We run traffic-marshalling crews for city authorities, and on long shifts we cannot staff every crossing. Drivers react to a human figure more readily than to a box with lamps. We therefore need a full-size bipedal humanoid robot that stands at the crossing, gives the usual arm signals, steps on the spot and looks at the traffic it addresses.

Our own workshop will build and repair the robots, 50 a year. Crews bring one by van, walk it through ordinary doors and hang it from their hoist by a two-leg sling whenever it is switched off. It works outdoors on paved ground in dry weather, among people, so a stop must not simply let it drop. A flat battery must be changeable at the kerb with hand tools. The hands hold a baton or a small sign.

| Need | Target or limit |
|---|---|
| Driven axes | 30 in the body, plus two hands with six motors each |
| Standing height | 1.5 to 1.9 m |
| Width, arms hanging | passes a door 850 mm clear |
| Reach, shoulder to fingertip | at least 700 mm |
| Mass, ready to work | 55 kg |
| Load in each hand | 2 kg |
| Arm from hanging to level at the side | within 1 s |
| Supply and mean draw | 48 V, 350 W |
| Running time on one charge | 1.5 h |
| Stop | IEC 60204-1 category 1, from the robot and by radio |
| Battery change | within 5 minutes |
| Cost of parts and labour | 60,000 euros each |

# The design

**What one leg has to hold**

Stepping on the spot means standing on one leg, so that sizes the legs. My piece-by-piece sum comes to about 63 kg, not the 55 kg wanted. I size for 63.

On one leg, the hip roll axis carries everything but that leg: about 51 kg, centred 140 mm to the side, or 51 × 9.81 × 0.140 = 70 N m. Loads of 2 kg in both hands bring it to 74. In the working stance the knee is 102 mm ahead of the ankle, which gives 63 × 9.81 × 0.102 = 63 N m. In a two-legged crouch with the shanks 30° forward, each knee takes 31.5 × 9.81 × 0.21 = 65 N m. I therefore give hip roll, hip pitch and knee one drive of 75 N m rated and 220 N m peak. On estimated masses, 1 N m to spare doesn't prove the hip roll, and a loaded arm held level over the lifted foot takes it to 99. How long the motor bears that must be tested; if too briefly, the robot must step with that arm lowered. The peak covers a one-legged crouch, at 63 × 9.81 × 0.21 = 130 N m; landing loads are still to be measured.

For its reducer I weigh a strain wave set at 100:1 against a two-stage planetary at 25:1. Rotor inertia felt at the foot grows with the square of the ratio, so at 100:1 a landing has sixteen times the inertia to spin up through the teeth. The legs get planetaries. The motor must then give 220 / 25 = 8.8 N m at peak, and reach 2,080 rpm for 500°/s. That is a high shear for an 80 × 18 mm rotor, so the peak has to be short. Arms and waist move slowly and must hold still, so they get 100:1 strain wave sets.

At the hip I put roll first, then yaw, then pitch. Yaw first would hang the heavier 124 mm roll drum on the moving side. With roll first it stays in the pelvis, and a trunnion in the front plate carries the cradle's other end. Yaw has 40 N m rated. Upright, the weight puts no torque on it, and its need in a turn is still to be tested.

A knee drum at the knee is the simple layout, but it puts over 2 kg 290 mm down a swinging leg. I set it at the top of the thigh and drive the shank through a parallelogram: a 62 mm crank, a 290 mm rod and an equal lever. The price is rod force. At both ends of the 135° travel the effective lever is only 62 × cos 67.5° = 23.7 mm, so 220 N m puts 9.3 kN in the rod. Whether the cranked rod, its eyes and the double-shear pins stand that, in fatigue too, has yet to be worked out. Each 6004 knee bearing then sees about 5 kN, its whole static rating, so this peak must stay rare at the ends of travel. The drum's output bearing also sees this pull about 20 mm off its plane, which needs a test.

Two 66 mm drives in the shank work the ankle through 48 mm cranks and ball-ended rods. Together they share pitch and roll, so neither motor sits on the foot. Rated 30 N m holds the full weight 48 mm ahead of one ankle, and the 90 N m peak holds it 146 mm ahead, on a foot that reaches 160 mm. With the toe 50° down the lever shrinks from 42 to 10 mm. The controller must hold each rod to 1.1 kN, which leaves about 22 N m there.

**Arms that read across a junction**

The upper arm is 230 mm, elbow to wrist 290 mm, and the fingertips end 799 mm from the shoulder roll axis. The door limits the shoulders: roll axes at ±320 mm, with the arm's electronics box 57 mm further out, make 754 mm.

With the arm level, 2 kg in the palm is 658 mm out: 12.9 N m. The arm itself, about 4 kg centred 0.3 m out, adds 12. The shoulder's 31 N m rated holds 25. The elbow needs about 12 N m and has the same drive.

The upper-arm twist is weaker. With upper arm and forearm both level and the elbow square, it sees the same 12 N m against 10 rated. Its 36 N m peak allows that for a short time only. A larger drum there adds weight to an overweight robot, yet it must come: the elbow's 76 mm drive gives 31 N m rated. Its extra weight must be saved elsewhere, as the loaded hip roll already takes 74 of its 75 N m, and its extra length checked against the fully bent elbow.

The wrist needs about 3.4 N m. Two bought actuators of 5 N m each work it through rods and give about 5.6 N m at 45° of bend. Forearm twist needs about 3 of its 10 N m. Each finger carries 2 × 9.81 / 4 × 0.045 = 0.22 N m against 1. The neck needs less than 1 of 5.

The waist is close to its limit. Two loaded arms held forward give 50 N m, and about 29 kg, loads included, leaning 30° adds 33, so 83 against 87 rated. With larger twist drives to come, that margin is unproven until arms and torso are weighed. It may bow only while facing forward, because the pelvis shield stands between the flank panels.

**Where the money goes**

At an assumed 2,000 euros each, 24 finished joint modules would take 48,000 of the 60,000 euros. So the workshop builds 24 drives from bought stators, rotors, reducers and brakes, in four diameters. Only the six small wrist and neck actuators and the hands come complete. All drives share one layout: output bearing, reducer, motor, end shield, encoders, board. Housings are turned 6061, rotor shafts 42CrMo4.

Fifty sets a year also decides the shells. At an assumed 15,000 euros a mould, 17 shells, without the visor, would cost 5,100 euros per robot over the first year. I print them in PA12, 2 mm thick, and paint them. Bosses and screw wells then need no tooling.

Most leg links are milled from 7075, and the torso frame and most arm brackets from 6061. Castings would need patterns and still have every bearing seat machined. Milling asks for corner radii that a cutter can reach and for pockets open to one side.

**Cables, power and a stop that does not drop it**

Leads through the joints would need hollow shafts. A leg lead is 6.6 mm thick and the rotor shaft's bore is 5 mm, already holding the encoder spindle. So leads run outside in free loops, tied on both sides of each joint to keep the pull off the plugs. The camera's cable is the exception: it is tied only at the head, so its computer plug can be pulled. Outside leads can snag, but a damaged one is changed without opening a drive.

The pack holds 650 Wh, and 350 W for 1.5 h takes 525. It slides out backwards after four door screws, two pack screws and one plug.

A button on the back and a radio receiver each break two channels. The robot has two seconds to crouch until its shanks rest on the toe brackets, then the drive rail opens. Hips, knees, waist, shoulders and elbows have brakes that close without current. A hip roll, hip pitch or knee brake holds 4 × 25 = 100 N m. Ankles, twists, wrists and neck have none. If control is already lost, only the hoist prevents a fall, so it must work hooked to one that stands over it, with just enough slack in the sling for the crouch; the catch load and room for the arms have to be worked out. It may be hooked and unhooked only in the crouch with its drives off; on the walk from the van, people must stay 3 m off, as with an arm raised it reaches 2.2 m beyond its toes when it falls.

**Building and mending it**

Drives are built first on the bench. Each leg is assembled from its roll mount downward, then doweled and bolted under the pelvis deck. The front plate and its trunnions follow, then the rear pelvis shell, waist, torso frame, shoulder drives, neck and head bracket. Most of the torso's harnesses are laid before its shells go on. The arms come next and the helmet last. The shoulder surrounds are split, so they come off with the arm in place. The foot screws lie under the glued sole, so foot repairs cost a sole.

**Against the brief**

- Axes: met, 30 plus two six-motor hands.
- Signals, steps and looks: the model has the moves; these and walking are to be tested for balance and for the heat in the hip roll motors.
- Height: met, 70 + 420 + 290 + 142 + 782 = 1,704 mm upright.
- Door: met, 754 mm.
- Reach: met, 799 mm.
- Mass: missed, about 63 kg against 55. About 21 kg of the drives is bought reducers, motors and brakes whose torque is needed, so 8 kg, and what the larger twist drives add, must come out of links, shells and drive housings too, and how has to be worked out. If they cannot give that much, would you take a heavier robot?
- 2 kg per hand: missed as a continuous load in every pose, because of the upper-arm twist and, on one leg with an arm level, the hip roll. Shoulder, elbow, wrist and fingers hold it.
- Arm level in 1 s: to be tested. It needs a 180°/s peak and the drive gives 210; with 2 kg in the hand it needs less than 35 N m of the 70 peak.
- 48 V: met. Mean draw of 350 W: to be tested.
- Running time: 1.86 h by calculation at 350 W, to be tested with that draw. A pack worn below 81% of its capacity misses 1.5 h and must be replaced.
- Category 1 stop: provided, to be tested on the whole robot.
- No drop at a stop: missed if control is already lost. At the crossing that holds until the hoist's catch load, sling slack and room for the arms are worked out; on the walk from the van it stays missed even then, as no hoist holds the robot there. With control, the crouch is to be tested.
- Battery change: to be tested.
- Hanging by a sling: two M8 eyes are provided; they, their posts and the neck deck must be worked out for the slanting pull and the catch load.
- Cost: not costed, which must be done from the parts list before release. Home-built drives, printed shells and milled links serve it.

Rain remains a weakness: plugs are bare and the collar is open, so a shower ends the shift.

The model that follows does not yet have the hoist over the working robot, the stronger arm twist or the lighter build. The first two hold up its release, and nobody may stand near it before the hoist has caught it in a test. So does the weight, unless you take a heavier robot.

design.py (build123d, millimetres) builds the pieces and their assembly, and ends with product, the parts list, where each made piece names the folder of its shop programs. Its other words: bodies: what moves as one, the first standing still; joins: how the copies of a body hold; joints: a tree, each at 0 in the pose drawn; loops: pins that close a linkage; couples: gears, screws, belts and cables; order: each copy with the way it comes from, and how far; show: about six seconds of the product at work; yearly: how many are made in a year; spec: the ratings, loads, sizes and flows of such a product; drives: what moves each axis; tools: tool points with their payload; balances: it walks, flies, swims or balances; harnesses: wires and cables with their ends, holds and runs, cut to length; tolerances: datums, sizes and fits that matter, by piece. Part 1 of 5:

FILE: design.py
"""X points to the robot's left, Y to its back, Z up. Limb pieces are drawn for the left side with the limb hanging
about the joint that carries them. Pelvis, torso and head pieces are drawn about the point between the hip roll axes."""

import math
from collections import defaultdict
from functools import cache
from itertools import accumulate
from typing import NamedTuple

from build123d import *


def sign(axis):
    return -1 if axis[0] == "-" else 1


def polar(radius, angle, centre=(0, 0)):
    return centre[0] + radius * math.cos(math.radians(angle)), centre[1] + radius * math.sin(math.radians(angle))


def ring(d, count, first=0, centre=(0, 0)):
    """Points of a bolt circle."""
    return [polar(d / 2, first + 360 * k / count, centre) for k in range(count)]


def both(points):
    """The points, then their mirror images in reverse order: the other half of an outline or pattern."""
    return [*points, *((-p[0], *p[1:]) for p in reversed(points) if p[0])]


def grid(us, vs):
    return [(u, v) for u in us for v in vs]


def about(middle, size):
    return middle - size / 2, middle + size / 2


class Bolts(NamedTuple):
    """A screwed or dowelled joint. Points are (y, z), (x, z) or (x, y), as the axis asks."""
    axis: str  # the way the heads look
    face: float  # where the tapped piece begins along that axis
    points: list
    m: float
    length: float
    grip: float  # from the face to the underside of the head
    kind: str = "Screw"


class Frame(NamedTuple):
    """One size of joint drive. Its axis is Z, its mounting face Z = 0, its output above and its plugs toward +X."""
    d: int
    ring: int  # bolt circle of mount and cover
    m: int
    nose: int  # pilot of the mount
    nose_h: int
    flange: int  # outside and bore of the output bearing's inner ring
    race: int
    pilot: int  # pilot of the output
    circle: int  # bolt circle of the output
    out_m: int
    out_n: int
    bore: int  # stator
    rotor: int
    stack: int
    gear_bore: int
    gear: int  # depth of the reducer
    bearing: str
    brake: int
    brake_bay: int  # added length where the brake does not nest in the rotor
    board: int
    leads: int  # radius of the phase pins
    notch: int

    front = property(lambda f: f.nose_h + RUNNING_GAP)
    shaft = property(lambda f: BEARINGS[f.bearing][0])
    root = property(lambda f: -f.gear - NOSE_BACK)  # of the shaft's nose
    tip = property(lambda f: f.root + NOSES[f.shaft][2])
    web = property(lambda f: -f.gear - 1 - WEB)
    hub = property(lambda f: f.web - HUB)
    stator = property(lambda f: f.web - 1)
    shield = property(lambda f: f.stator - f.stack - 2 * END_TURN - 0.5 - f.brake_bay)
    joint = property(lambda f: f.shield - SPIGOT)
    deck = property(lambda f: f.joint - SHIELD)
    land = property(lambda f: f.deck - LAND)
    length = property(lambda f: round(-f.land + PCB + BOARD_ROOM + COVER_FLOOR))
    latched = property(lambda f: f.board < 60)  # Micro-Fit plugs, not XT30
    pitch = property(lambda f: SOCKET_PITCH if f.latched else XT30_PITCH)
    peg = property(lambda f: [((f.bore + f.rotor) / 4, 0)])  # clocks the stator, and with it the phase pins
    phases = property(lambda f: [polar(f.leads, 180 + a) for a in (-PHASE_ANGLE, 0, PHASE_ANGLE)])
    coil = property(lambda f: [polar(BRAKES[f.brake][0], a) for a in COIL_ANGLES] if f.brake else [])
    mount_bolts = property(lambda f: Bolts("+z", -FLANGE, ring(f.ring, 6, 30), f.m, 16, FLANGE + f.nose_h - f.m - 0.4))
    front_bolts = property(lambda f: f.mount_bolts._replace(length=12, grip=FLANGE))
    keeper_bolts = property(lambda f: Bolts("+z", -FLANGE, ring(f.ring, 2, 45), 2.5, 6, 1.3))  # they keep the reducer on a drive that is off its link
    keeper_dowel = property(lambda f: Bolts("+z", -FLANGE, [polar(f.ring / 2, 135)], KEEPER_DOWEL, 10, 3.5, "Dowel"))
    cover_bolts = property(lambda f: Bolts("-z", f.joint, ring(f.ring, 4, 45), f.m, 30, f.length + f.joint, "Button screw"))
    stay_bolts = property(lambda f: f.cover_bolts._replace(points=f.cover_bolts.points[::3], grip=f.cover_bolts.grip + STAY))
    rear_bolts = property(lambda f: f.cover_bolts._replace(length=35, grip=f.length + f.joint + 4, kind="Screw"))
    base_bolts = property(lambda f: f.cover_bolts._replace(points=ring(f.ring, 8)[1:], length=35, kind="Screw"))
    base_dowels = property(lambda f: Bolts("-z", f.joint, [polar(f.ring / 2, a) for a in (DOWEL_ANGLE, -DOWEL_ANGLE)], DOWEL, 16, 10.5, "Dowel"))
    board_bolts = property(lambda f: Bolts("-z", f.land, ring(f.board - 7, 2, 90), 2.5, 6, PCB))
    brake_bolts = property(lambda f: Bolts("-z", f.shield, ring(f.brake - 7, 2, 0), 2.5, 10, SPIGOT + SHIELD - 2))


class Seat(NamedTuple):
    """Where a drive lies in a link."""
    frame: Frame
    axis: str  # the way its output looks
    face: float  # the output face along that axis
    centre: tuple = (0, 0)
    turn: float = 0  # toward the plugs; on the driven link, toward the first screw

    mount = property(lambda s: s.face - sign(s.axis) * s.frame.front)
    rear = property(lambda s: s.mount - sign(s.axis) * s.frame.length)
    nose = property(lambda s: s.face - sign(s.axis) * RUNNING_GAP)
    deck = property(lambda s: s.mount + sign(s.axis) * s.frame.deck)


# ---------------------------------------------------------------- Skeleton
HIP_X, HIP_DROP, LEG_OFFSET = 108, 142, 34
THIGH, SHANK = 290, 420
ANKLE_HEIGHT = 70
SPINE_Y, WAIST_Z = -40, 217
SHOULDER_X, SHOULDER_Z = 320, 492
UPPER_ARM, FOREARM, HAND_DROP = 230, 290, 30
NECK_Y, NECK_Z = -62, 650

RANGES = {"waist yaw": (-45, 45), "waist pitch": (-10, 30), "neck yaw": (-90, 90), "neck pitch": (-30, 30),
          "shoulder pitch": (-60, 170), "shoulder roll": (-10, 150), "arm twist": (-90, 90), "elbow": (0, 130),
          "forearm twist": (-90, 90), "wrist pitch": (-45, 45), "wrist yaw": (-45, 45),
          "finger": (0, 90), "thumb swing": (0, 90), "thumb bend": (0, 40),
          "hip roll": (-20, 40), "hip yaw": (-40, 40), "hip pitch": (-90, 90), "knee": (0, 135),
          "ankle pitch": (-50, 30), "ankle roll": (-20, 20)}
POSE = {"shoulder pitch": (17, 15), "shoulder roll": (0, 73), "arm twist": (12, -42), "elbow": (86, 26),
        "forearm twist": (-3, -16), "wrist pitch": (6, 7), "wrist yaw": (30, -4),
        "hip roll": (-1.5, -1.5), "hip pitch": (31, 31), "knee": (45, 45), "ankle pitch": (14, 14), "ankle roll": (1.5, 1.5)}

# ---------------------------------------------------------------- Standards and fits
PITCH = {2.5: 0.45, 3: 0.5, 4: 0.7, 5: 0.8, 6: 1, 8: 1.25, 10: 1.5}  # ISO 261
CORE = {2.5: 2.05, 3: 2.5, 4: 3.3, 5: 4.2, 6: 5, 8: 6.8, 10: 8.5}
CLEARANCE = {2.5: 2.9, 3: 3.4, 4: 4.5, 5: 5.5, 6: 6.6, 8: 9}  # ISO 273
COUNTERBORE = {2.5: 5.2, 3: 6.2, 4: 7.8, 5: 9.5, 6: 11, 8: 14}
CAP_HEAD = {2.5: (4.5, 2), 3: (5.5, 2.5), 4: (7, 3), 5: (8.5, 4), 6: (10, 5), 8: (13, 6)}  # ISO 4762: head, key
BUTTON_HEAD = {3: (5.7, 2), 4: (7.6, 2.5), 8: (14, 5)}  # ISO 7380: head, key
BEARINGS = {"688": (8, 16, 5, 10.6), "6801": (12, 21, 5, 14.9), "6001": (12, 28, 8, 17.1),
            "6804": (20, 32, 7, 23.8), "6004": (20, 42, 12, 27)}  # ISO 15: bore, outside, width, inner ring
PRESS, JOURNAL, SLIP, END_PLAY, LEAD_IN = 0.02, 0.008, 0.04, 0.2, 0.5  # pressed bearing seats are N7, ground journals k5
BOND, RETAINER, DRILLED = 0.06, 0.03, 0.1  # gaps for epoxy, for retaining compound, and in a drilled seat
LEAST_WALL = 0.8  # in milled metal
DOWEL, KEEPER_DOWEL, DOWEL_PLAY = 4, 3, 0.02  # ISO 2338 pins are pressed into one piece and slide in the other

# ---------------------------------------------------------------- Joint drives
RUNNING_GAP, FLANGE, PILOT_H = 1.5, 4, 2.5
WEB, HUB, END_TURN, AIR_GAP, STATOR_PEG = 2.5, 3.5, 3, 0.5, 3
SPIGOT, SHIELD, LAND, PCB, BOARD_ROOM, COVER_FLOOR, COVER_WALL = 1.5, 5, 6, 1.6, 7.9, 2, 2
COVER_RING = (69, 76, 0.6)  # the groove in the face of the large drums
BRAKE_H, SPINDLE, SHAFT_BORE, PHASE_ANGLE, COIL_ANGLES, DOWEL_ANGLE = 9, 3, 5, 26, (62, 74), 112.5
NOSES = {12: (4, 9, 8, 16), 8: (6, 7, 6, 11.5)}  # by shaft: sides, width across flats and length of the nose that drives the reducer; the hub that it enters
NOSE_BACK, NOSE_RELIEF = 1.5, 0.2  # the nose begins behind the reducer; its corners pass the front bearing
PEG, PEG_BACK, SOCKET_PITCH, SOCKET_WINDOW = 3, 4.6, 11.6, (23, 10.7)  # Molex Micro-Fit 43045 sockets; width and length of a cover's window for two
XT30_H, XT30_PITCH, WINDOW_GAP, LIP, WEEP = 5.2, 22, 0.5, 1.5, (3.2, 1)  # height and spacing of the AMASS XT30 sockets; the drain's width and depth
STAY, STAY_REACH, STAY_BAR, TIE_HOLE = 1.5, 27, 10, 4.2  # a lead that crosses a joint is tied to a bar, so far behind its socket
DRUM_SEAM = (0.8, 0.3)  # the line round the small drums, between reducer and motor
PHASE_PIN, COIL_PIN, SPINDLE_SEAT, OUTPUT_THREAD, FLAT, FLAT_PLAY = 1.5, 0.8, 6, 10, 0.75, 0.12
WINDINGS = {108: (24, 28), 84: (24, 28), 60: (12, 14), 51: (12, 14)}  # by stator: coils and poles; a large rotor's thin rim wants narrow poles
BRAKES = {70: (22, 4, 175), 50: (22, 1.5, 90), 40: (15, 0.55, 55)}  # by diameter: radius of the coil pins, N m, grams
WALL_HOLES = {124: (48, 5.5), 100: (48, 4.8), 76: (24, 5.5), 66: (24, 5.2)}  # by diameter: division and drill of the holes that lighten the housing
SHIELD_HOLES = {124: 14, 100: 9.5}  # by diameter: the drill that lightens the end shield
MAGNET, ENCODER_RING, ENCODER_GAP, SHAFT_TAIL = (4, 2), (20, 28, 1.5), 2, 5  # the last two count from the board
PLANETARIES = {124: (1, 24, 96, 4), 100: (0.8, 24, 96, 4), 66: (0.5, 18, 90, 3)}  # both stages: module, teeth of sun and ring; planets of the second
FIRST_STAGE, MID_CARRIER, SECOND_STAGE = (-19.8, -15.5), (-15, -13), (-12.5, -4.5)
OUTPUT_BOSS = 0.6  # of the bearing's bore: the ring on the output flange that carrier or cup is fixed to
CUPS = {100: (63.5, 10), 76: (43.2, 6.5), 66: (35.6, 6)}  # long-cup strain wave sets 25, 17 and 14, 34, 27 and 24 long: pitch circle, width of the teeth
F124 = Frame(124, 116, 4, 100, 10, 92, 85, 40, 60, 6, 6, 108, 80, 18, 108, 20, "6801", 70, 0, 106, 48, 44)
F100 = Frame(100, 92, 4, 82, 10, 76, 70, 40, 60, 6, 6, 84, 64, 14, 84, 20, "6801", 50, 0, 82, 36, 44)
W100 = F100._replace(gear_bore=85, gear=33)  # the same motor end behind the waist's longer reducer
F76 = Frame(76, 69, 3, 62, 8, 56, 45, 35, 50, 3, 12, 60, 37, 14, 60, 28, "688", 40, 9, 50, 22, 26)
F66 = Frame(66, 59, 3, 50, 8, 44, 39, 20, 32, 4, 6, 51, 30, 14, 51, 25, "688", 0, 0, 50, 22, 26)
OUTPUT_SCREW = {3: (10, 3.6), 4: (10, 3), 6: (12, 3.1)}  # length, grip
SERVO_D, SERVO_L, SERVO_PLATE, SERVO_FLANGE, SERVO_HORN = 44, 31, 48, 3, 2  # bought wrist and neck actuator
SERVO_PITCH, SERVO_CIRCLE, SERVO_HORN_D, SERVO_PILOT = 39, 19, 27, 10
SERVO_FRONT, SERVO_SOCKET = SERVO_FLANGE + SERVO_HORN, (16, 6.5, -26.5)

# ---------------------------------------------------------------- Pelvis and hips
DECK = (64, 74)
FRONT_PLATE = (-76, -65)
ROLL_DRIVE = Seat(F124, "-y", 64, turn=90)
ROLL_OUTPUT = ROLL_DRIVE._replace(turn=0)
YAW_DRIVE = Seat(F100, "-z", -46.5)
WAIST_YAW_DRIVE = Seat(W100, "+z", DECK[1] - W100.deck + W100.front, (0, SPINE_Y), 90)
CRADLE_WALL, CRADLE_EAR, TRUNNION, TRUNNION_SPIGOT = 52, (-63, -52), 13, 14
ROLL_MOUNT_Y = (ROLL_DRIVE.nose + ROLL_DRIVE.mount) / 2
ROLL_MOUNT_BOLTS = Bolts("+z", DECK[0], grid((-56, -42, 42, 56), [ROLL_MOUNT_Y]), 5, 14, 4.6)
DECK_BOLTS = ROLL_MOUNT_BOLTS._replace(points=both([(HIP_X + x, y) for x, y in ROLL_MOUNT_BOLTS.points]))
FRONT_PLATE_BOLTS = ROLL_MOUNT_BOLTS._replace(points=both(grid((58, 88, 118), [sum(FRONT_PLATE) / 2])))
ROLL_MOUNT_DOWELS = Bolts("+z", DECK[0], both([(33, ROLL_MOUNT_Y)]), DOWEL, 12, 6.5, "Dowel")  # they line up the two bearings of a hip
DECK_DOWELS = ROLL_MOUNT_DOWELS._replace(points=both([(HIP_X + x, y) for x, y in ROLL_MOUNT_DOWELS.points]))
FRONT_PLATE_DOWELS = ROLL_MOUNT_DOWELS._replace(points=both([(103, sum(FRONT_PLATE) / 2)]))
CRADLE_SCREWS = Bolts("+x", 52, grid((-10, 13, 40), [(YAW_DRIVE.nose + YAW_DRIVE.mount) / 2]), 3, 6, 0, "Button screw")  # they blank spare threads
IMU_Y = 64
IMU_BOLTS = Bolts("+z", DECK[1], both([(17, IMU_Y)]), 3, 10, 4)

# ---------------------------------------------------------------- Legs
THIGH_GAP, THIGH_WEB, INNER_PLATE, OUTER_PLATE = 15.5, 7, -38, 30
PITCH_DRIVE = Seat(F124, "-x", INNER_PLATE + F124.deck - F124.front, turn=-90)
INNER_WEB = -THIGH_GAP - THIGH_WEB
PITCH_OUTPUT = Seat(F124, "-x", PITCH_DRIVE.face + LEG_OFFSET, (0, -HIP_DROP))
HIP_BRACKET, HIP_TAIL = 13, 116
KNEE_DRIVE = Seat(F124, "-x", THIGH_GAP - RUNNING_GAP, turn=-50)
KNEE_OUTPUT = KNEE_DRIVE._replace(turn=30)
KNEE_CRANK, KNEE_LEVER_ANGLE = 62, 180 - RANGES["knee"][1] / 2
KNEE_LEVER = polar(KNEE_CRANK, KNEE_LEVER_ANGLE)
KNEE_ROD, ROD_PIN, ROD_BUSH, ROD_EYE = (-7.5, 4.5), 12, 14, 12
ROD_SEATS, ROD_GRIP, ROD_PLAY = (13, 11), 0.03, 0.04  # the stepped pin is pressed into both cheeks, and runs in an ISO 3547 bush
CLEVIS, CLEVIS_HALF, CLEVIS_R = (KNEE_ROD[0] - END_PLAY, KNEE_ROD[1] + END_PLAY), KNEE_DRIVE.face, ROD_EYE + 1
KNEE_SEAT, KNEE_HUB, KNEE_CAP = THIGH_GAP + BEARINGS["6004"][2], 25, 4
KNEE_BOLT = Bolts("-x", 0.5 - KNEE_SEAT, [(0, 0)], 8, 20, KNEE_CAP + 0.5)
POSTS, POST_D = [(-8, -90), (-8, -168), (-3, -220)], 10
THIGH_CABLE_WAY = (-7, -118)
THIGH_RIBS, RIB = (-139, -234), 4
SPINE, SPINE_SCREWS = (7, 19), (-88, -122, -156, -190)
THIGH_TIES = POSTS + grid([sum(SPINE) / 2], SPINE_SCREWS)
INNER_BOLTS = Bolts("-x", -THIGH_GAP, THIGH_TIES, 5, 16, THIGH_WEB)
OUTER_BOLTS = Bolts("+x", THIGH_GAP, THIGH_TIES, 5, 16, THIGH_WEB)
THIGH_DOWELS = Bolts("+x", THIGH_GAP, grid([sum(SPINE) / 2], (-97, -181)), DOWEL, 12, 6.5, "Dowel")  # they line up the knee's bearings
SHANK_HALF, FORK_HALF, FORK_DEPTH = 20, 11, 45
ANKLE_DRIVES = [Seat(F66, "+x", 43, (0, -98), 150), Seat(F66, "-x", -43, (0, -171), 150)]
ANKLE_OUTPUT = Seat(F66, "+z", 0, turn=30)
ANKLE_CRANK, ANKLE_LEVER_ANGLE, CRANK_PLATE = 48, 28, 8
ANKLE_LEVER = polar(ANKLE_CRANK, ANKLE_LEVER_ANGLE)
HORN_X = ANKLE_DRIVES[0].face + CRANK_PLATE
ANKLE_ROD_D, ANKLE_CRANK_RANGE = 16, (-30, 78)
ROD_ENDS = {8: (18, 10.5, 11, 26, 7, 24, 40), 3: (11, 4.2, 7.5, 14, 3.6, 14, 22)}  # ball, sleeve, half width, eye, eye width, rod begins, tip
ROD_END_FOOT = {8: 14, 3: 7}
CROSS_D, TOE, HEEL = 24, (-37, -27), (36, 50)
FOOT, FOOT_HALF, FOOT_TOP, SOLE = (-160, 80), 52, -54, 4
TOE_TOP = 20.7  # the shank lands on it a degree past the ankle's range, and rests there in the parked crouch
TOE_BOLTS = Bolts("-z", FOOT_TOP, both([(17, sum(TOE) / 2)]), 5, 16, 6.5)
HEEL_BOLTS = TOE_BOLTS._replace(points=both([(34, sum(HEEL) / 2), (12, sum(HEEL) / 2)]))
TOE_DOWELS = Bolts("-z", FOOT_TOP, both([(8, sum(TOE) / 2)]), DOWEL, 12, 6.5, "Dowel")
HEEL_DOWELS = TOE_DOWELS._replace(points=both([(23, sum(HEEL) / 2)]))
BALL_SCREW = {8: 30, 3: 20}

# ---------------------------------------------------------------- Waist and torso frame
SIDE_PLATE = (53, 63)
WAIST_PITCH_DRIVE = Seat(W100, "+x", SIDE_PLATE[0], (SPINE_Y, WAIST_Z), 0)
WAIST_YAW_OUTPUT = WAIST_YAW_DRIVE._replace(turn=30)
WAIST_FLOOR, WAIST_EAR, STOP_RADIUS = 11, (-51.5, -41.5), 30
EAR_BOLTS = Bolts("-x", WAIST_EAR[1], grid((SPINE_Y - 24.5, SPINE_Y, SPINE_Y + 24.5), [WAIST_YAW_DRIVE.face + WAIST_FLOOR / 2]), 5, 20, WAIST_EAR[1] - WAIST_EAR[0])
EAR_DOWELS = Bolts("-x", WAIST_EAR[1], grid(about(SPINE_Y, 68), [EAR_BOLTS.points[0][1]]), 6, 20, 10, "Dowel")
STOP_BOLT = Bolts("-x", WAIST_EAR[0], [(SPINE_Y, WAIST_Z - STOP_RADIUS)], 8, 10, 0)  # its head is the waist's hard stop
BEAM, BEAM_GAP, BEAM_HALF = 8, 46, 35
BEAM_Z = (SHOULDER_Z - BEAM_HALF, SHOULDER_Z + BEAM_HALF)
FRONT_BEAM, REAR_BEAM = SPINE_Y - BEAM_GAP - BEAM, SPINE_Y + BEAM_GAP + BEAM
TORSO_FRONT, TORSO_BACK = -100, 70
SHOULDER_DRIVE = Seat(F76, "+x", 236, (SPINE_Y, SHOULDER_Z), -90)
SHOULDER_PLATE, GROMMET, GROMMET_AT = 110, 15, polar(52, -56)
SIDE_MID = sum(SIDE_PLATE) / 2
FRONT_BEAM_BOLTS = Bolts("-y", SPINE_Y - BEAM_GAP, grid((-SIDE_MID, SIDE_MID), (SHOULDER_Z - 22, SHOULDER_Z + 22)), 4, 12, 3.6)
REAR_BEAM_BOLTS = FRONT_BEAM_BOLTS._replace(axis="+y", face=SPINE_Y + BEAM_GAP)
SHOULDER_BOLTS = Bolts("+x", SHOULDER_DRIVE.mount, grid((FRONT_BEAM + BEAM / 2, REAR_BEAM - BEAM / 2), (SHOULDER_Z - 26, SHOULDER_Z + 26)), 4, 12, 3.6)
NECK_DECK = (BEAM_Z[1], BEAM_Z[1] + 6)
NECK_DECK_BOLTS = Bolts("+z", NECK_DECK[0], grid((-130, -48, 48, 130), (FRONT_BEAM + BEAM / 2, REAR_BEAM - BEAM / 2)), 4, 12, 6)
TRAY = (273, 281)
TRAY_BOLTS = Bolts("+x", SIDE_PLATE[0], grid((-70, 30), [sum(TRAY) / 2]), 4, 12, 5)
TRAY_DOWELS = Bolts("+x", SIDE_PLATE[0], grid((-82, 18), [sum(TRAY) / 2]), DOWEL, 12, 6.5, "Dowel")
BATTERY, ON_BUTTON, CHARGE_SOCKET = (98, 168, 160), (-30, 370), (14, 370)
PACK_PLAY, LEDGE = 0.2, 4  # the pack slides in between ledges, under two rails
RAIL, RAIL_Y = (TRAY[1] + BATTERY[2] + PACK_PLAY, 449), (-82, 4)
RAIL_BOLTS = Bolts("+x", SIDE_PLATE[0], grid(about(sum(RAIL_Y) / 2, 70), [sum(RAIL) / 2]), 4, 12, 5)
BATTERY_BOLTS = Bolts("+y", TORSO_BACK, both([(30, sum(TRAY) / 2)]), 4, 10, 3)
BELLY = 5
BELLY_BOLTS = Bolts("-y", TORSO_FRONT, grid((-SIDE_MID, SIDE_MID), (246, 292)), 4, 12, BELLY)
COMPUTER, COMPUTER_AT = (110, 100, 40), (-22, 365)
COMPUTER_BOLTS = Bolts("+x", SIDE_PLATE[1], grid((COMPUTER_AT[0] - 61, COMPUTER_AT[0] + 61), (COMPUTER_AT[1] - 40, COMPUTER_AT[1] + 40)), 4, 10, 3)
POWER_BOARD, SPACER = ((-122, 122), (-33, 45)), 6
THERMAL_PAD = ((-15, 19), (SHOULDER_Z - 31, SHOULDER_Z + 15))  # under the stop switches
INLET_PINS = grid([-30], (-25, -17.8))  # AMASS XT60
POWER_BOLTS = Bolts("+y", REAR_BEAM, grid((-117, -42, 42, 117), (SHOULDER_Z - 29, SHOULDER_Z + 29)), 3, 14, SPACER + PCB)
SPEAKER_AT = (24, SHOULDER_Z)
SPEAKER_BOLTS = Bolts("-y", FRONT_BEAM, ring(60, 2, 90, SPEAKER_AT), 3, 10, 4)
RECEIVER, RECEIVER_X = (34, 48, 22), -86
RECEIVER_BOLTS = Bolts("-y", FRONT_BEAM, ring(60, 2, 90, (RECEIVER_X, SHOULDER_Z)), 3, 10, 4)
EYE_X, EYE_TOP = 132, 582
EYE_BOLTS = Bolts("-z", NECK_DECK[1], both([(EYE_X, SPINE_Y)]), 8, 20, 6)
NECK_FOOT = NECK_DECK[1] + SERVO_FRONT
NECK_WALL, NECK_SOLE = (15, 23), 5
HEAD_WALL = (NECK_WALL[1] + SERVO_FRONT, NECK_WALL[1] + SERVO_FRONT + 6)
HEAD_PLATE, HEAD_RIB, HEAD_RIB_TOP, HEAD_BACK = (692, 698), (-100, -94), 712, -12
CAMERA, CAMERA_Y, CAMERA_Z, WINDOW = (90, 25, 25), -163, 656, (100, 30)
CAMERA_BOLTS = Bolts("+y", CAMERA_Y + CAMERA[1] / 2, both([(22.5, CAMERA_Z)]), 3, 10, 5)

# ---------------------------------------------------------------- Arms
SHOULDER_OUTPUT = Seat(F76, "+x", SHOULDER_DRIVE.face - SHOULDER_X, turn=30)
ARM_ROLL_DRIVE = Seat(F76, "-y", -37.5, turn=210)
YOKE, YOKE_BASE, CAP = 7, (-57, -48), 4
ARM_BOLTS = Bolts("+x", SHOULDER_OUTPUT.face, [p for p in ring(F76.circle, F76.out_n) if -15 < p[0] < 24], F76.out_m, 16, 10)
TWIST_DRIVE = Seat(F66, "-z", YOKE_BASE[0] - F66.length - F66.front, turn=90)
TWIST_OUTPUT = TWIST_DRIVE._replace(turn=0)
ELBOW_DRIVE = Seat(F76, "-x", -43.5, (0, -UPPER_ARM), 0)
ELBOW_OUTPUT = ELBOW_DRIVE._replace(centre=(0, 0))
ELBOW_TOP, BOX_WALL = 8, (30, 36)
BOX, BOX_Z = (90, 56, 21), -162
BOX_BOLTS = Bolts("+x", BOX_WALL[1], both([(18, BOX_Z)]), 3, 8, 3, "Button screw")
ARM_BOARD, ARM_BOARD_X, SOCKET_SPAN = ((-33, 42.5), (-23, 23)), BOX_WALL[1] + 7, 27  # its sockets reach the lid's wall
ARM_BOARD_BOLTS = Bolts("+x", ARM_BOARD_X, [(0, BOX_Z - 18), (0, BOX_Z + 18)], 2.5, 6, PCB)
LID_BOLTS = Bolts("-x", BOX_WALL[1] + 3, grid([-39], (BOX_Z - 20, BOX_Z + 20)), 3, 8, 3, "Button screw")
SINK, SINK_Y, SINK_Z, SINK_GROOVE = (-60, -52), (-38, 38), (-196, TWIST_DRIVE.face), 3
SINK_GROOVES = ([2 * SINK_GROOVE * (k - 5.5) for k in range(12)], [SINK_Z[0] + 5 + 2 * SINK_GROOVE * k for k in range(7)])  # along and across, as deep as wide
SINK_BOLTS = Bolts("-x", ELBOW_DRIVE.nose, both([(12, SINK_Z[1] - 4.5)]), 3, 14, 8)
FORE_DRIVE = Seat(F66, "-z", -127.5, turn=90)
FORE_OUTPUT = FORE_DRIVE._replace(turn=30)
FORE_BOLTS = Bolts("-z", FORE_DRIVE.face, [p for p in ring(F66.circle, F66.out_n, FORE_OUTPUT.turn) if abs(p[0]) > 1], F66.out_m, 12, 6)  # beside the wrist frame
FORE_CUP, WRIST_HALF, WRIST_SEAT, WRIST_EDGE = -106, 10, 12, 27
WRIST_SERVOS = [("+x", -172), ("-x", -226)]
WRIST_CRANK, WRIST_CRANK_RANGE, WRIST_LEVER, WRIST_PLATE = 26, (-56, 56), 18, 5
WRIST_BAR = WRIST_SEAT + SERVO_FRONT + WRIST_PLATE
WRIST_FORK, WRIST_EAR, WRIST_PIN, WRIST_ROD_D = 5, (14, 22), 4, 6
STUD_CANT, STUD_FACE = 6, (12, 0.5)  # the hand's ball studs lean toward the fingers, so that the rod ends tilt alike both ways; diameter and depth of their spot faces
HAND_BOLTS = Bolts("+z", -HAND_DROP, grid((-18, 18), (-7, 7)), 3, 8, 2.6)

# Sockets of bought units: the way they look, their face, their middle, the plug, and whether it stands upright
PLUGS = {"XT60": (14, 7, 8.5), "Micro-Fit 2x2": (7.3, 7.3, 6.5), "Micro-Fit 2x10": (31.3, 7.3, 6.5), "USB-C": (9, 3.4, 7), "RJ45": (11.9, 7, 13.5),
         "JST PA 4": (10.2, 5.5, 5), "JST XH 6": (17.5, 5.9, 5.5), "JST PH 2": (6, 4.7, 5)}
PORT_X, PORT_TOP, PORT_FRONT = SIDE_PLATE[1] + 18, COMPUTER_AT[1] + COMPUTER[1] / 2, COMPUTER_AT[0] - COMPUTER[0] / 2
SOCKETS = {"Battery": {"power": ("+y", TORSO_BACK, (0, 420), "XT60", False)},
           "Computer": {"power": ("+z", PORT_TOP, (PORT_X, 12), "Micro-Fit 2x10", True), "camera": ("+z", PORT_TOP, (PORT_X, -24), "USB-C", True),
                        "network": ("-y", PORT_FRONT, (PORT_X, 370), "RJ45", False), "audio": ("+z", PORT_TOP, (PORT_X, -66), "JST PH 2", False)},
           "Inertial sensor": {"bus": ("+z", DECK[1] + 14, (0, IMU_Y), "Micro-Fit 2x2", False)},
           "Depth camera": {"data": ("+y", CAMERA_Y + CAMERA[1] / 2, (-36, CAMERA_Z), "USB-C", True)},
           "Stop receiver": {"contacts": ("+x", RECEIVER_X + RECEIVER[0] / 2, (FRONT_BEAM - 14, SHOULDER_Z), "JST XH 6", True)},
           "Speaker": {"audio": ("-z", SPEAKER_AT[1] - 24, (SPEAKER_AT[0], FRONT_BEAM - 16), "JST PH 2", True)}}
HAND_SOCKET, LOCK_OUT = (16, -16), (212, 0, 130)

# Screw-on tie mounts: the piece, its body, the face, the screw and the way of the cable
TIES = {"deck": ("Pelvis deck", "pelvis", "+z", DECK[1], (92, 66), -90),
        "deck wing": ("Pelvis deck", "pelvis", "+z", DECK[1], (134, 72), -60),
        "waist": ("Pelvis deck", "pelvis", "+z", DECK[1], (44, 59), -135),
        "hip tail": ("Hip bracket", "hip bracket", "+x", HIP_TAIL, (0, YAW_DRIVE.face - HIP_BRACKET / 2), 130),
        "thigh": ("Inner thigh plate", "thigh", "-x", INNER_WEB, (10, -204), -90),
        "side top": ("Side plate", "torso", "+x", SIDE_PLATE[1], (63, 410), -90),
        "side foot": ("Side plate", "torso", "+x", SIDE_PLATE[1], (63, 284), -90),
        "inner top": ("Side plate", "torso", "+x", SIDE_PLATE[1], (51, 398), -90),
        "inner foot": ("Side plate", "torso", "+x", SIDE_PLATE[1], (51, 300), -90),
        "neck foot": ("Side plate", "torso", "-x", SIDE_PLATE[0], (-78, 494), 90),
        "neck": ("Neck bracket", "neck", "-x", NECK_WALL[0], (NECK_Y, 594), 90),
        "forearm": ("Forearm bracket", "elbow link", "-y", -F66.d / 2 - 4, (-32, -120), 90),
        "wrist top": ("Wrist frame", "forearm", "-y", -WRIST_EDGE, (0, -153), -90),
        "wrist": ("Wrist frame", "forearm", "-y", -WRIST_EDGE, (3, -239), 180),
        "hand": ("Hand yoke", "hand", "-y", -WRIST_EAR[1], (3, -8), 180)}
TIE_BRIDGE, TIE_HEIGHT = 8, 5

# The bought hand, about its flange. Palm rows: along, half thickness, half width
CUFF_D, CUFF_L = 60, 42
PALM = [(-140, 11, 46), (-128, 16, 48), (-100, 20, 48), (-76, 23, 43), (-58, 23, 31), (-47, 22, 25)]
FINGERS = {"index": (-37, -143), "middle": (-12.5, -150), "ring": (12, -142), "little": (36, -130)}
PHALANX, FINGERTIP, FINGER_D, FINGER_LINK = 45, 54, 17, 4.6
KNUCKLE = (9, 9.5)  # the domes on the back of the hand: height of the middle one's centre, radius
THUMB_AT, THUMB_KNUCKLE, THUMB_ANGLE, THUMB = (-6, -22, -82), 27, 40, 96

# ---------------------------------------------------------------- Shells
WALL, SEAM, LUG = 2, 0.6, 7
# Rows: height, then the corners of the left half from the front round to the back
TORSO_ROWS = [(166, (75, -142), (156, -121), (163, -70), (158, 70), (110, 100)),
              (204, (79, -143), (162, -132), (170, -72), (165, 77), (114, 106)),
              (224, (80, -145), (170, -139), (178, -72), (168, 80), (115, 108)),
              (283, (70, -170), (168, -146), (180, -78), (172, 85), (120, 112)),
              (345, (85, -184), (178, -152), (186, -85), (180, 88), (125, 116)),
              (396, (100, -188), (200, -164), (206, -90), (188, 85), (130, 118)),
              (469, (110, -195), (208, -178), (214, -100), (204, 75), (140, 116)),
              (548, (110, -162), (206, -142), (212, -90), (206, 55), (140, 100)),
              (586, (108, -136), (202, -120), (208, -78), (204, 36), (136, 76)),
              (604, (100, -98), (184, -88), (196, -58), (194, 18), (130, 48))]
# Rows: distance from the middle, then the corners (y, z)
POD_ROWS = [(180, (-128, 385), (18, 408), (62, 470), (48, 578), (-100, 588), (-160, 470)),
            (215, (-118, 404), (22, 416), (50, 470), (38, 574), (-104, 578), (-140, 470)),
            (239, (-108, 416), (24, 420), (40, 470), (32, 566), (-110, 566), (-120, 470)),
            (245, (-103, 422), (20, 425), (35, 470), (27, 560), (-105, 560), (-114, 470))]
PELVIS_ROWS = [(-3, (30, -114), (50, -97), (130, -86), (156, -50), (156, 70), (115, 100)),
               (35, (33, -157), (70, -118), (146, -100), (162, -55), (160, 75), (118, 104)),
               (62, (56, -173), (84, -122), (150, -99), (163, -58), (164, 80), (120, 108)),
               (100, (58, -176), (92, -145), (164, -122), (170, -60), (166, 82), (120, 110)),
               (144, (58, -177), (92, -147), (168, -123), (172, -60), (166, 82), (120, 110)),
               (160, (58, -177), (92, -142), (165, -118), (171, -60), (166, 82), (120, 110)),
               (216, (51, -148), (79, -138), (156, -106), (164, -60), (164, 82), (120, 110))]
HEAD_ROWS = [(563, (31, -171), (48, -135), (55, -90), (50, -30), (30, -5)),
             (614, (31, -178), (62, -142), (76, -90), (68, -20), (38, 10)),
             (650, (34, -185), (72, -153), (84, -85), (76, 0), (42, 32)),
             (685, (36, -196), (77, -161), (86, -80), (78, 10), (44, 46)),
             (720, (32, -167), (71, -138), (83, -75), (77, 10), (42, 46)),
             (755, (27, -120), (58, -100), (74, -60), (70, 0), (36, 30)),
             (773, (20, -84), (38, -72), (50, -48), (47, -14), (26, 2)),
             (782, (10, -56), (19, -51), (24, -41), (22, -28), (12, -21))]
EAR_RECESS = [(-146, 692), (-140, 658), (-86, 657), (-52, 680), (-42, 736), (-74, 736)]
ABDOMEN_Z, CHEST_SEAM_Y, SURROUND_X, REAR_Z = 218, -108, 150, 228
BOW_SIDE = [(-200, 200), (-135, 200), (-133, 238), (-121, 266), (-200, 288)]  # the hollow that takes the pelvis shield in a bow
BOW_PLAN = [(118, -200), (104, -160), (70, -110)]
CHEST_EDGE = [(60, 283), (66, 312), (125, 345), (203, 396), (260, 396), (260, 620)]
SURROUND_EDGE = [(-220, 346), (-220, 396), (-153, 396), (-166, 469), (CHEST_SEAM_Y + SEAM, 583), (26, 590), (66, 520), (80, 400), (80, 281), (-108, 281), (-108, 346)]
FLANK_EDGE = [(92, 226), (110, 172), (200, 172), (200, 280), (148, 280)]
FLANK_SIDE = [(-220, 172), (-92, 172), (-52, 205), (80, 217), (80, 280), (-220, 280)]
SHIELD_EDGE = [(42, -8), (93, 67), (175, 84), (175, 159), (93, 160), (70, 214)]
BELT_SIDE = [(-200, -8), (-82, -8), (-82, 86), (0, 112), (62, 120), (120, 126), (120, 184), (83, 181), (-20, 162), (-110, 159), (-126, 159), (-126, 212), (-200, 212)]
BELT_SEAM_Y, SHIELD_TAB = 72, (28, 207)  # half width and foot of the tab on top of the shield
SOCKET_D, NECK_HOLE, COLLAR_Z, SLEEVE_D = 122, 238, 547, 84
VISOR_EDGE, BROW_Z, CROWN_HALF, HELMET_SEAM_Y = [(29, 614), (57, 636), (68, 685)], 685, 66, -4
CROWN_RIM = 2
VISOR_SEAM, BROW = [(30, 630), (55, 644), (60, 700)], (2, 5)  # the ridge over the visor: how far it stands out, its height
JAW_LINE = [(-200, 550), (-200, 566), (-150, 566), (-30, 616), (60, 640), (60, 550)]
GRILLE_AT, GRILLE_ROWS, GRILLE_PITCH = (38, 521), (3, 4, 3, 4, 3, 2), (19, 6.5)
CHEST_PANEL, GROOVE = [(56, 322), (66, 360), (76, 471)], (1.2, 0.6)  # a seam line: width, depth
CHEST_FIELD = [(484, 78, -192), (498, 80, -178), (548, 90, -157), (590, 98, -134)]  # the sunk field under the neck: height, half width and floor
COLLAR_NOTCH = [(56, COLLAR_Z - 1), (80, 564), (112, 590), (112, 640)]
CHEEK_SEAM = ((-96, 643), (0, 678))
CHEST_TURN = 55  # the chest shell is drawn as it stands in the printer, across the build box
FAN, FAN_AT, FAN_X = 40, (48, 388), 178
FAN_BOLTS = Bolts("-x", FAN_X, ring(32 * math.sqrt(2), 2, 45, FAN_AT), 3, 14, 10)
# Posts that carry the shells
CHEST_BOLTS = Bolts("+y", FRONT_BEAM, grid((-131, 131), (SHOULDER_Z - 17, SHOULDER_Z + 8)), 4, 10, 3.6)
STANDOFF = 70
CHEST_STUDS = CHEST_BOLTS._replace(face=FRONT_BEAM - STANDOFF)
ABDOMEN_BOLTS = Bolts("+y", TORSO_FRONT - BELLY, both([(76, 246), (98, 290)]), 4, 12, BELLY)
FLANK_BOLTS = ABDOMEN_BOLTS._replace(points=[(128, 244)])
FLANK_SIDE_BOLTS = Bolts("+x", SIDE_PLATE[1], [(38, 260)], 4, 10, 3)
REAR_BOLTS = Bolts("+y", REAR_BEAM, [(146, SHOULDER_Z)], 4, 10, 3)
REAR_LOW_BOLTS = Bolts("+y", TORSO_BACK, grid([SIDE_MID], (300, 430)), 4, 10, 3)
POD_BOLTS = Bolts("+x", SHOULDER_DRIVE.nose, ring(140, 4, 45, SHOULDER_DRIVE.centre), 3, 10, 4)
FAN_COVER_BOLTS = Bolts("+x", 172, grid([SPINE_Y + 10], (300, 370)), 3, 8, 3)
DOOR, DOOR_WELL = ((-51, 51), (248, 464)), ((-44, 44), about(CHARGE_SOCKET[1], 66))
DOOR_BOLTS = Bolts("+y", 102, grid([40], (DOOR[1][0] + 9, DOOR[1][1] - 9)), 3, 8, 3)
PELVIS_BOLTS = Bolts("+y", FRONT_PLATE[0], grid((-22, 22), (18, 44)), 4, 12, 6)
BELT_BOLTS = Bolts("+z", DECK[1], both([(32, 72)]), 4, 10, 4)
HELMET_BOLTS = Bolts("+y", HEAD_RIB[0], both([(20, HEAD_RIB_TOP - 6)]), 4, 12, 6)
HELMET_REAR_BOLTS = Bolts("+y", HEAD_BACK, both([(20, sum(HEAD_PLATE) / 2)]), 3, 10, 4)
STOP_AT, STOP_Y, STOP_PANEL = (84, 554), 104, 3
COLLAR_BOLTS = Bolts("+z", NECK_DECK[1], both([(80, NECK_Y)]), 4, 10, 4)


# ================================================================ Sketches and features
def spot(axis, t, at=(0, 0)):
    """The point at t along an axis and at (u, v) across it."""
    u, v = at
    return Vector({"x": (t, u, v), "y": (u, t, v), "z": (u, v, t)}[axis[-1]])


def plane(axis, t):
    return {"x": Plane.YZ.offset(t), "y": Plane.XZ.offset(-t), "z": Plane.XY.offset(t)}[axis[-1]]


def facing(axis, t, at=(0, 0), turn=0):
    """A place whose Z looks along a signed axis, and whose X is turned across it."""
    return Plane(spot(axis, t, at), spot(axis, 0, polar(1, turn)), spot(axis, sign(axis))).location


def shape(corners, radius=0):
    """A polygon; a third number on a corner is its own radius."""
    points, runs = [Vector(c[:2]) for c in corners], []
    for k, p in enumerate(points):
        r = corners[k][2] if len(corners[k]) > 2 else radius
        a, b = (points[k - 1] - p).normalized(), (points[(k + 1) % len(points)] - p).normalized()
        half = math.acos(max(-1, a.dot(b))) / 2
        if r and half < 1.56:
            runs.append([p + a * (r / math.tan(half)), p + (a + b).normalized() * (r / math.sin(half) - r), p + b * (r / math.tan(half))])
        else:
            runs.append([p])
    with BuildSketch(mode=Mode.PRIVATE) as sketch:
        with BuildLine():
            for k, run in enumerate(runs):
                if (runs[k - 1][-1] - run[0]).length > 1e-5:
                    Line(runs[k - 1][-1], run[0])
                if len(run) > 1:
                    ThreePointArc(*run)
        make_face()
    return sketch.sketch


def belt(circles):
    """The outline of a taut belt round circles (u, v, radius), listed anticlockwise; it passes a negative radius on the inside."""
    spans = []
    for (u0, v0, r0), (u1, v1, r1) in zip(circles, circles[1:] + circles[:1]):
        angle = math.degrees(math.atan2(v1 - v0, u1 - u0) - math.acos((r0 - r1) / math.hypot(u1 - u0, v1 - v0)))
        spans.append((angle, polar(r0, angle, (u0, v0)), polar(r1, angle, (u1, v1))))
    with BuildSketch(mode=Mode.PRIVATE) as sketch:
        with BuildLine():
            for k, (u, v, r) in enumerate(circles):
                (a0, _, start), (a1, end, onward) = spans[k - 1], spans[k]
                wrap = (a1 - a0) % 360 if r > 0 else -((a0 - a1) % 360)
                if (Vector(start) - Vector(end)).length > 1e-5:
                    ThreePointArc(start, polar(r, a0 + wrap / 2, (u, v)), end)
                Line(end, onward)
        make_face()
    return sketch.sketch


def discs(d, points=((0, 0),)):
    with BuildSketch(mode=Mode.PRIVATE) as sketch:
        with Locations(*points):
            Circle(d / 2)
    return sketch.sketch


def rect(us, vs, radius=0):
    return shape([(us[0], vs[0]), (us[1], vs[0]), (us[1], vs[1]), (us[0], vs[1])], radius)


def prism(axis, a, b, sketch, mode=Mode.PRIVATE):
    return extrude(plane(axis, min(a, b)) * sketch, abs(b - a), dir=spot(axis, 1), mode=mode)


def pad(axis, a, b, sketch, edge=0):
    """Adds a sketch from a to b along an axis, with both rims chamfered by edge."""
    if edge:
        block = prism(axis, a, b, sketch).solid()
        caps = block.faces().filter_by(Axis((0, 0, 0), spot(axis, 1)))
        add(block.chamfer(edge, None, caps.edges()))
    else:
        prism(axis, a, b, sketch, Mode.ADD)


def pocket(axis, a, b, sketch):
    prism(axis, a, b, sketch, Mode.SUBTRACT)


def trim(axis, sketch):
    """Keeps what lies within a sketch, seen along an axis."""
    prism(axis, -900, 900, sketch, Mode.INTERSECT)


def hole(axis, a, b, d, points=((0, 0),)):
    pocket(axis, a, b, discs(d, points))


def turned(profile, place=Location(), mode=Mode.ADD):
    """Revolves a half section of (diameter, z) corners about Z; a third number chamfers the corner."""
    points, section = [Vector(c[0] / 2, c[1]) for c in profile], []
    for k, p in enumerate(points):
        near = (points[k - 1], points[(k + 1) % len(points)])
        section += [p + (q - p).normalized() * profile[k][2] for q in near] if len(profile[k]) > 2 else [p]
    revolve(place * (Plane.XZ * shape([(p.X, p.Y) for p in section])), Axis.Z.located(place), mode=mode)


def sleeve(inside, outside, a, b):
    turned([(inside, a), (outside, a), (outside, b), (inside, b)])


def bore(axis, mouth, floor, d, at=(0, 0)):
    """A seat with a lead-in at its mouth."""
    place, depth = facing(("+" if mouth > floor else "-") + axis[-1], mouth, at), abs(mouth - floor)
    turned([(0, 0), (d + 2 * LEAD_IN, 0), (d, -LEAD_IN), (d, -depth), (0, -depth)], place, Mode.SUBTRACT)


def bearing_seat(name, fit=-PRESS):
    """Diameter and depth of a ball bearing's seat."""
    return BEARINGS[name][1] + fit, BEARINGS[name][2]


def thread_depth(b):
    return math.ceil(b.length - b.grip + 1.5 * PITCH[b.m])


def tapped(b, through=0):
    """The tapped holes of a screwed joint: blind ones are drilled three pitches past the thread."""
    way = sign(b.axis)
    hole(b.axis, b.face, b.face - way * (through or thread_depth(b)), b.m, b.points)
    if not through:
        hole(b.axis, b.face, b.face - way * (thread_depth(b) + round(3 * PITCH[b.m], 1)), CORE[b.m], b.points)


def cleared(b, thick, start=0):
    """The clearance holes of a screwed joint, counterbored where the piece is thicker than the grip."""
    way = sign(b.axis)
    hole(b.axis, b.face + way * start, b.face + way * (start + thick), CLEARANCE[b.m], b.points)
    if start + thick > b.grip + 0.01:
        hole(b.axis, b.face + way * b.grip, b.face + way * (start + thick), COUNTERBORE[b.m], b.points)


def dowel_holes(b, thick):
    """Reamed holes through the piece that the pins are pressed into."""
    hole(b.axis, b.face, b.face + sign(b.axis) * thick, b.m - PRESS, b.points)


def dowel_seats(b, fit=DOWEL_PLAY):
    """Blind reamed holes in the piece under the face."""
    hole(b.axis, b.face, b.face - sign(b.axis) * (b.length - b.grip + 1.5), b.m + fit, b.points)


def opposite(b):
    """The same joint on the robot's right."""
    if b.axis[-1] == "x":
        return b._replace(axis="+x" if sign(b.axis) < 0 else "-x", face=-b.face)
    return b._replace(points=[(-u, v) for u, v in b.points])


def on_seat(s, b):
    """Bolts of a drive's frame, in the coordinates of the link that holds it."""
    points = [polar(math.hypot(*p), s.turn + math.degrees(math.atan2(p[1], p[0])), s.centre) for p in b.points]
    return b._replace(axis="+-"[sign(s.axis) != sign(b.axis)] + s.axis[-1], face=s.mount + sign(s.axis) * b.face, points=points)


def output_bolts(s, which=None):
    f = s.frame
    points = ring(f.circle, f.out_n, s.turn, s.centre)
    return Bolts(s.axis, s.face, [points[k] for k in which or range(f.out_n)], f.out_m, *OUTPUT_SCREW[f.out_m])


def nose_seat(s):
    """Pilot bore and screw holes for a drive that is held by its front."""
    f, b = s.frame, on_seat(s, s.frame.mount_bolts)
    bore(s.axis, s.mount, s.nose, f.nose, s.centre)
    cleared(b, f.nose_h, FLANGE)
    if (f.ring - f.nose - COUNTERBORE[f.m]) / 2 < LEAST_WALL:  # the heads' recesses open into the bore, and leave no thin web
        for p in b.points:
            pocket(s.axis, b.face + sign(b.axis) * b.grip, s.nose, belt([(*p, COUNTERBORE[f.m] / 2), (*s.centre, COUNTERBORE[f.m] / 2)]))


def rear_seat(s, thick):
    """Screw holes for a drive that is held by its back."""
    cleared(on_seat(s, s.frame.rear_bolts), thick, s.frame.cover_bolts.grip)


def base_seat(s, thick):
    """Screw and dowel holes for a drive whose end shield stands on the link."""
    pins = on_seat(s, s.frame.base_dowels)
    cleared(on_seat(s, s.frame.base_bolts), thick, SHIELD)
    hole(s.axis, s.deck, s.deck + sign(pins.axis) * thick, pins.m + DOWEL_PLAY, pins.points)


def output_seat(s, thick, which=None, depth=None):
    """Pilot bore and screw holes for a drive's output."""
    bore(s.axis, s.face, s.face + sign(s.axis) * (depth or thick), s.frame.pilot, s.centre)
    cleared(output_bolts(s, which), thick)


def servo_bolts(axis, face, centre):
    return Bolts(axis, face, grid(about(centre[0], SERVO_PITCH), about(centre[1], SERVO_PITCH)), 3, 8, 2.4, "Button screw")


def horn_bolts(axis, face, centre=(0, 0), grip=2.2):
    return Bolts(axis, face, ring(SERVO_CIRCLE, 4, 45, centre), 3, 8 if grip < 4 else 10, grip, "Button screw")


def servo_seat(axis, face, centre, thick):
    bore(axis, face, face - sign(axis) * thick, SERVO_D, centre)
    tapped(servo_bolts(axis, face, centre), thick)


def horn_seat(axis, face, centre, thick, *grip):
    hole(axis, face, face + sign(axis) * thick, SERVO_PILOT, [centre])
    cleared(horn_bolts(axis, face, centre, *grip), thick)


def outward(points, k):
    """The step that moves both sides of an anticlockwise polygon's corner out by one."""
    a, b = (points[k] - points[k - 1]).normalized(), (points[(k + 1) % len(points)] - points[k]).normalized()
    return Vector(a.Y + b.Y, -a.X - b.X) / (1 + a.dot(b))


def grown(corners, by):
    points = [Vector(c) for c in corners]
    way = by * math.copysign(1, sum(points[k - 1].cross(p).Z for k, p in enumerate(points)))
    return [tuple(p + outward(points, k) * way)[:2] for k, p in enumerate(points)]

def skin(rows, wall=0, axis="z", halved=True, blend=14, count=24):
    """A smooth body lofted through rows of corners, each blended; with a wall, the room inside it."""
    levels = [r[0] for r in rows]
    rings = [[Vector(p) for p in (both(r[1:]) if halved else r[1:])] for r in rows]
    run = [0, *accumulate(math.hypot(levels[k + 1] - levels[k], max((q - p).length for p, q in zip(rings[k], rings[k + 1]))) for k in range(len(rows) - 1))]

    def between(marks, value):
        k = max(0, min(sum(m <= value for m in marks) - 1, len(marks) - 2))
        return k, (value - marks[k]) / (marks[k + 1] - marks[k])

    def corners(level):
        k, t = between(levels, level)
        return [p + (q - p) * t for p, q in zip(rings[k], rings[k + 1])]

    ends = [run[k] + (run[k + 1] - run[k]) * t for k, t in (between(levels, levels[0] + wall), between(levels, levels[-1] - wall))]
    sections = []
    for i in range(count):
        k, t = between(run, ends[0] + (ends[1] - ends[0]) * i / (count - 1))
        level = levels[k] + (levels[k + 1] - levels[k]) * t
        points, below, above = corners(level), corners(level - 4), corners(level + 4)
        steps = [outward(points, j) for j in range(len(points))]
        points = [p - n * (wall * math.hypot(1, (b - a).dot(n.normalized()) / 8)) for p, n, a, b in zip(points, steps, below, above)]
        points = [spot(axis, level, (p.X, p.Y)) for p in points]
        bends = [[p + (q - p) * (0.45 * math.tanh(blend / 0.45 / (q - p).length)) for q in (points[j - 1], points[(j + 1) % len(points)])] for j, p in enumerate(points)]
        sections.append(Wire([e for j, p in enumerate(points) for e in (Edge.make_line(bends[j - 1][1], bends[j][0]), Edge.make_bezier(bends[j][0], p, bends[j][1]))]))
    return Solid.make_loft(sections)


@cache
def torso_skin(wall=0):
    return skin(TORSO_ROWS, wall, count=30)


def chest_field(depth=0):
    """The dish in the upper chest, with bevelled sides; or its back at a depth."""
    with BuildPart() as dish:
        for z, half, floor in CHEST_FIELD:
            with BuildSketch(plane("z", z - depth / 2)):
                add(shape(both([(half + depth / 4 + 48, floor + depth - 20), (half + depth / 4, floor + depth)])))
        loft(ruled=True)
    return dish.part


@cache
def chest_skin(wall=0):
    return torso_skin(wall) - chest_field(1.1 * wall)


@cache
def pod_skin(wall=0):
    return skin(POD_ROWS, wall, "x", halved=False, blend=22, count=10)


@cache
def pelvis_skin(wall=0):
    return skin(PELVIS_ROWS, wall, blend=8, count=32)


@cache
def head_skin(wall=0):
    return skin(HEAD_ROWS, wall, blend=22, count=30)


def shell(body):
    add(body())
    add(body(WALL), mode=Mode.SUBTRACT)


def insert_posts(b, body, reach=130, d=11):
    """Posts from a shell's inside to the frame, each with the hole for a heat-set insert."""
    way = sign(b.axis)
    add(prism(b.axis, b.face, b.face - way * reach, discs(d, b.points)) & body(WALL / 2))
    hole(b.axis, b.face, b.face - way * (b.length - b.grip + 1.5), b.m + 1, b.points)


def insert_lugs(b, body, outline, lid):
    """Lugs that reach from a shell's inside under the lid beside it, each with the hole for a heat-set insert."""
    add((prism(b.axis, b.face - LUG, b.face + 60, outline) & body(WALL / 2)) - prism(b.axis, b.face, b.face + 60, lid))
    hole(b.axis, b.face, b.face - LUG, b.m + 1, b.points)


def screw_wells(b, body, reach=130):
    """Wells from a shell's outside down to the frame, each with a screw at its bottom."""
    add(prism(b.axis, b.face, b.face + sign(b.axis) * reach, discs(COUNTERBORE[b.m] + 4, b.points)) & body(WALL / 2))
    cleared(b, reach)


def mirrored(left):
    with BuildPart() as right:
        mirror(left, Plane.YZ)
    return right.part


# ================================================================ Joint drives
def drive_housing(f):
    (seat, width), (division, drill) = bearing_seat(f.bearing, RETAINER), WALL_HOLES[f.d]
    joints = [f.front_bolts, f.keeper_bolts, f.keeper_dowel, *((f.base_bolts, f.base_dowels) if f in (F124, W100) else (f.rear_bolts,))]
    with BuildPart() as part:
        turned([(f.gear_bore, -FLANGE, 0.3), (f.d, -FLANGE, LEAD_IN), (f.d, f.joint, LEAD_IN), (f.bore, f.joint, LEAD_IN),
                (f.bore, f.stator - END_TURN), (f.bore - 2, f.stator - END_TURN), (f.bore - 2, f.hub), (seat, f.hub, 0.3), (seat, f.hub + width),
                (round(seat) - 3, f.hub + width), (round(seat) - 3, f.web + WEB), (f.gear_bore - 6, f.web + WEB), (f.gear_bore - 6, -f.gear), (f.gear_bore, -f.gear)])
        if f == F66:
            pocket("z", -f.gear, -f.gear - DRUM_SEAM[0], discs(f.d + 1) - discs(f.d - 2 * DRUM_SEAM[1]))
        pocket("z", f.hub, f.web, discs(f.bore - 3) - discs(round(seat) + 6))
        hole("z", 0, f.joint + 3, drill, [p for p in ring((f.d + f.gear_bore) / 2, division) if all(math.dist(p, q) > 2 for b in joints for q in b.points)])
        hole("z", f.web, f.web + WEB, STATOR_PEG + DRILLED, f.peg)
        for b in joints:
            if b.kind == "Dowel":
                dowel_seats(b, -PRESS)
            else:
                tapped(b)
    return part.part


def end_shield(f):
    seat, width = bearing_seat(f.bearing, RETAINER)
    with BuildPart() as part:
        turned([(seat, f.shield, 0.3), (f.bore - SLIP, f.shield, 0.3), (f.bore - SLIP, f.joint), (f.d, f.joint, LEAD_IN), (f.d, f.deck),
                (f.bore - 0.2, f.deck), (f.bore - 0.2, f.land, LEAD_IN), (round(seat) - 3, f.land), (round(seat) - 3, f.shield - width), (seat, f.shield - width)])
        pocket("z", f.land, f.deck, rect((-f.d, f.d), about(0, f.board - 14)))  # room under the board, between its two lands
        pad("z", f.land + LEAD_IN, f.deck, discs(f.d) & rect((board_edge(f) - LIP, f.d), about(0, f.notch - 2 * WINDOW_GAP)))  # a lip shuts the notch under the board
        if f.board > f.brake + 30 and f.brake:
            pocket("z", f.land, f.joint - 1, discs(f.board - 15) - discs(f.brake + 2))
        if f.latched:
            hole("z", f.land, f.shield, CLEARANCE[f.m], f.cover_bolts.points)
        else:
            hole("z", f.land, f.shield, CLEARANCE[f.m], f.base_bolts.points)
            hole("z", f.land, f.shield, DOWEL + DOWEL_PLAY, f.base_dowels.points)
            hole("z", f.land, f.shield, SHIELD_HOLES[f.d], ring(f.brake / 2 + 12, 6, sum(COIL_ANGLES) / 2 + 30))  # lighten it
        hole("z", f.land, f.shield, 3.4, f.phases)
        tapped(f.board_bolts)
        if f.brake:
            cleared(f.brake_bolts, SPIGOT + SHIELD)
            hole("z", f.land, f.shield, 2.05, f.coil)
    return part.part


def socket_notch(f, rim):
    """The end shield's lip, the board's tongue and the two sockets fill it, so that nothing drops in."""
    pocket("z", f.land - PCB - WINDOW_GAP - XT30_H * (not f.latched), rim, rect((0, f.d), about(0, f.notch)))
    if f.latched:  # the sockets stand in the back face too, where a thumb reaches the plugs' latches
        width, length = SOCKET_WINDOW
        pocket("z", -f.length, rim, rect((board_edge(f) - length, f.d), about(0, width), 1.6))
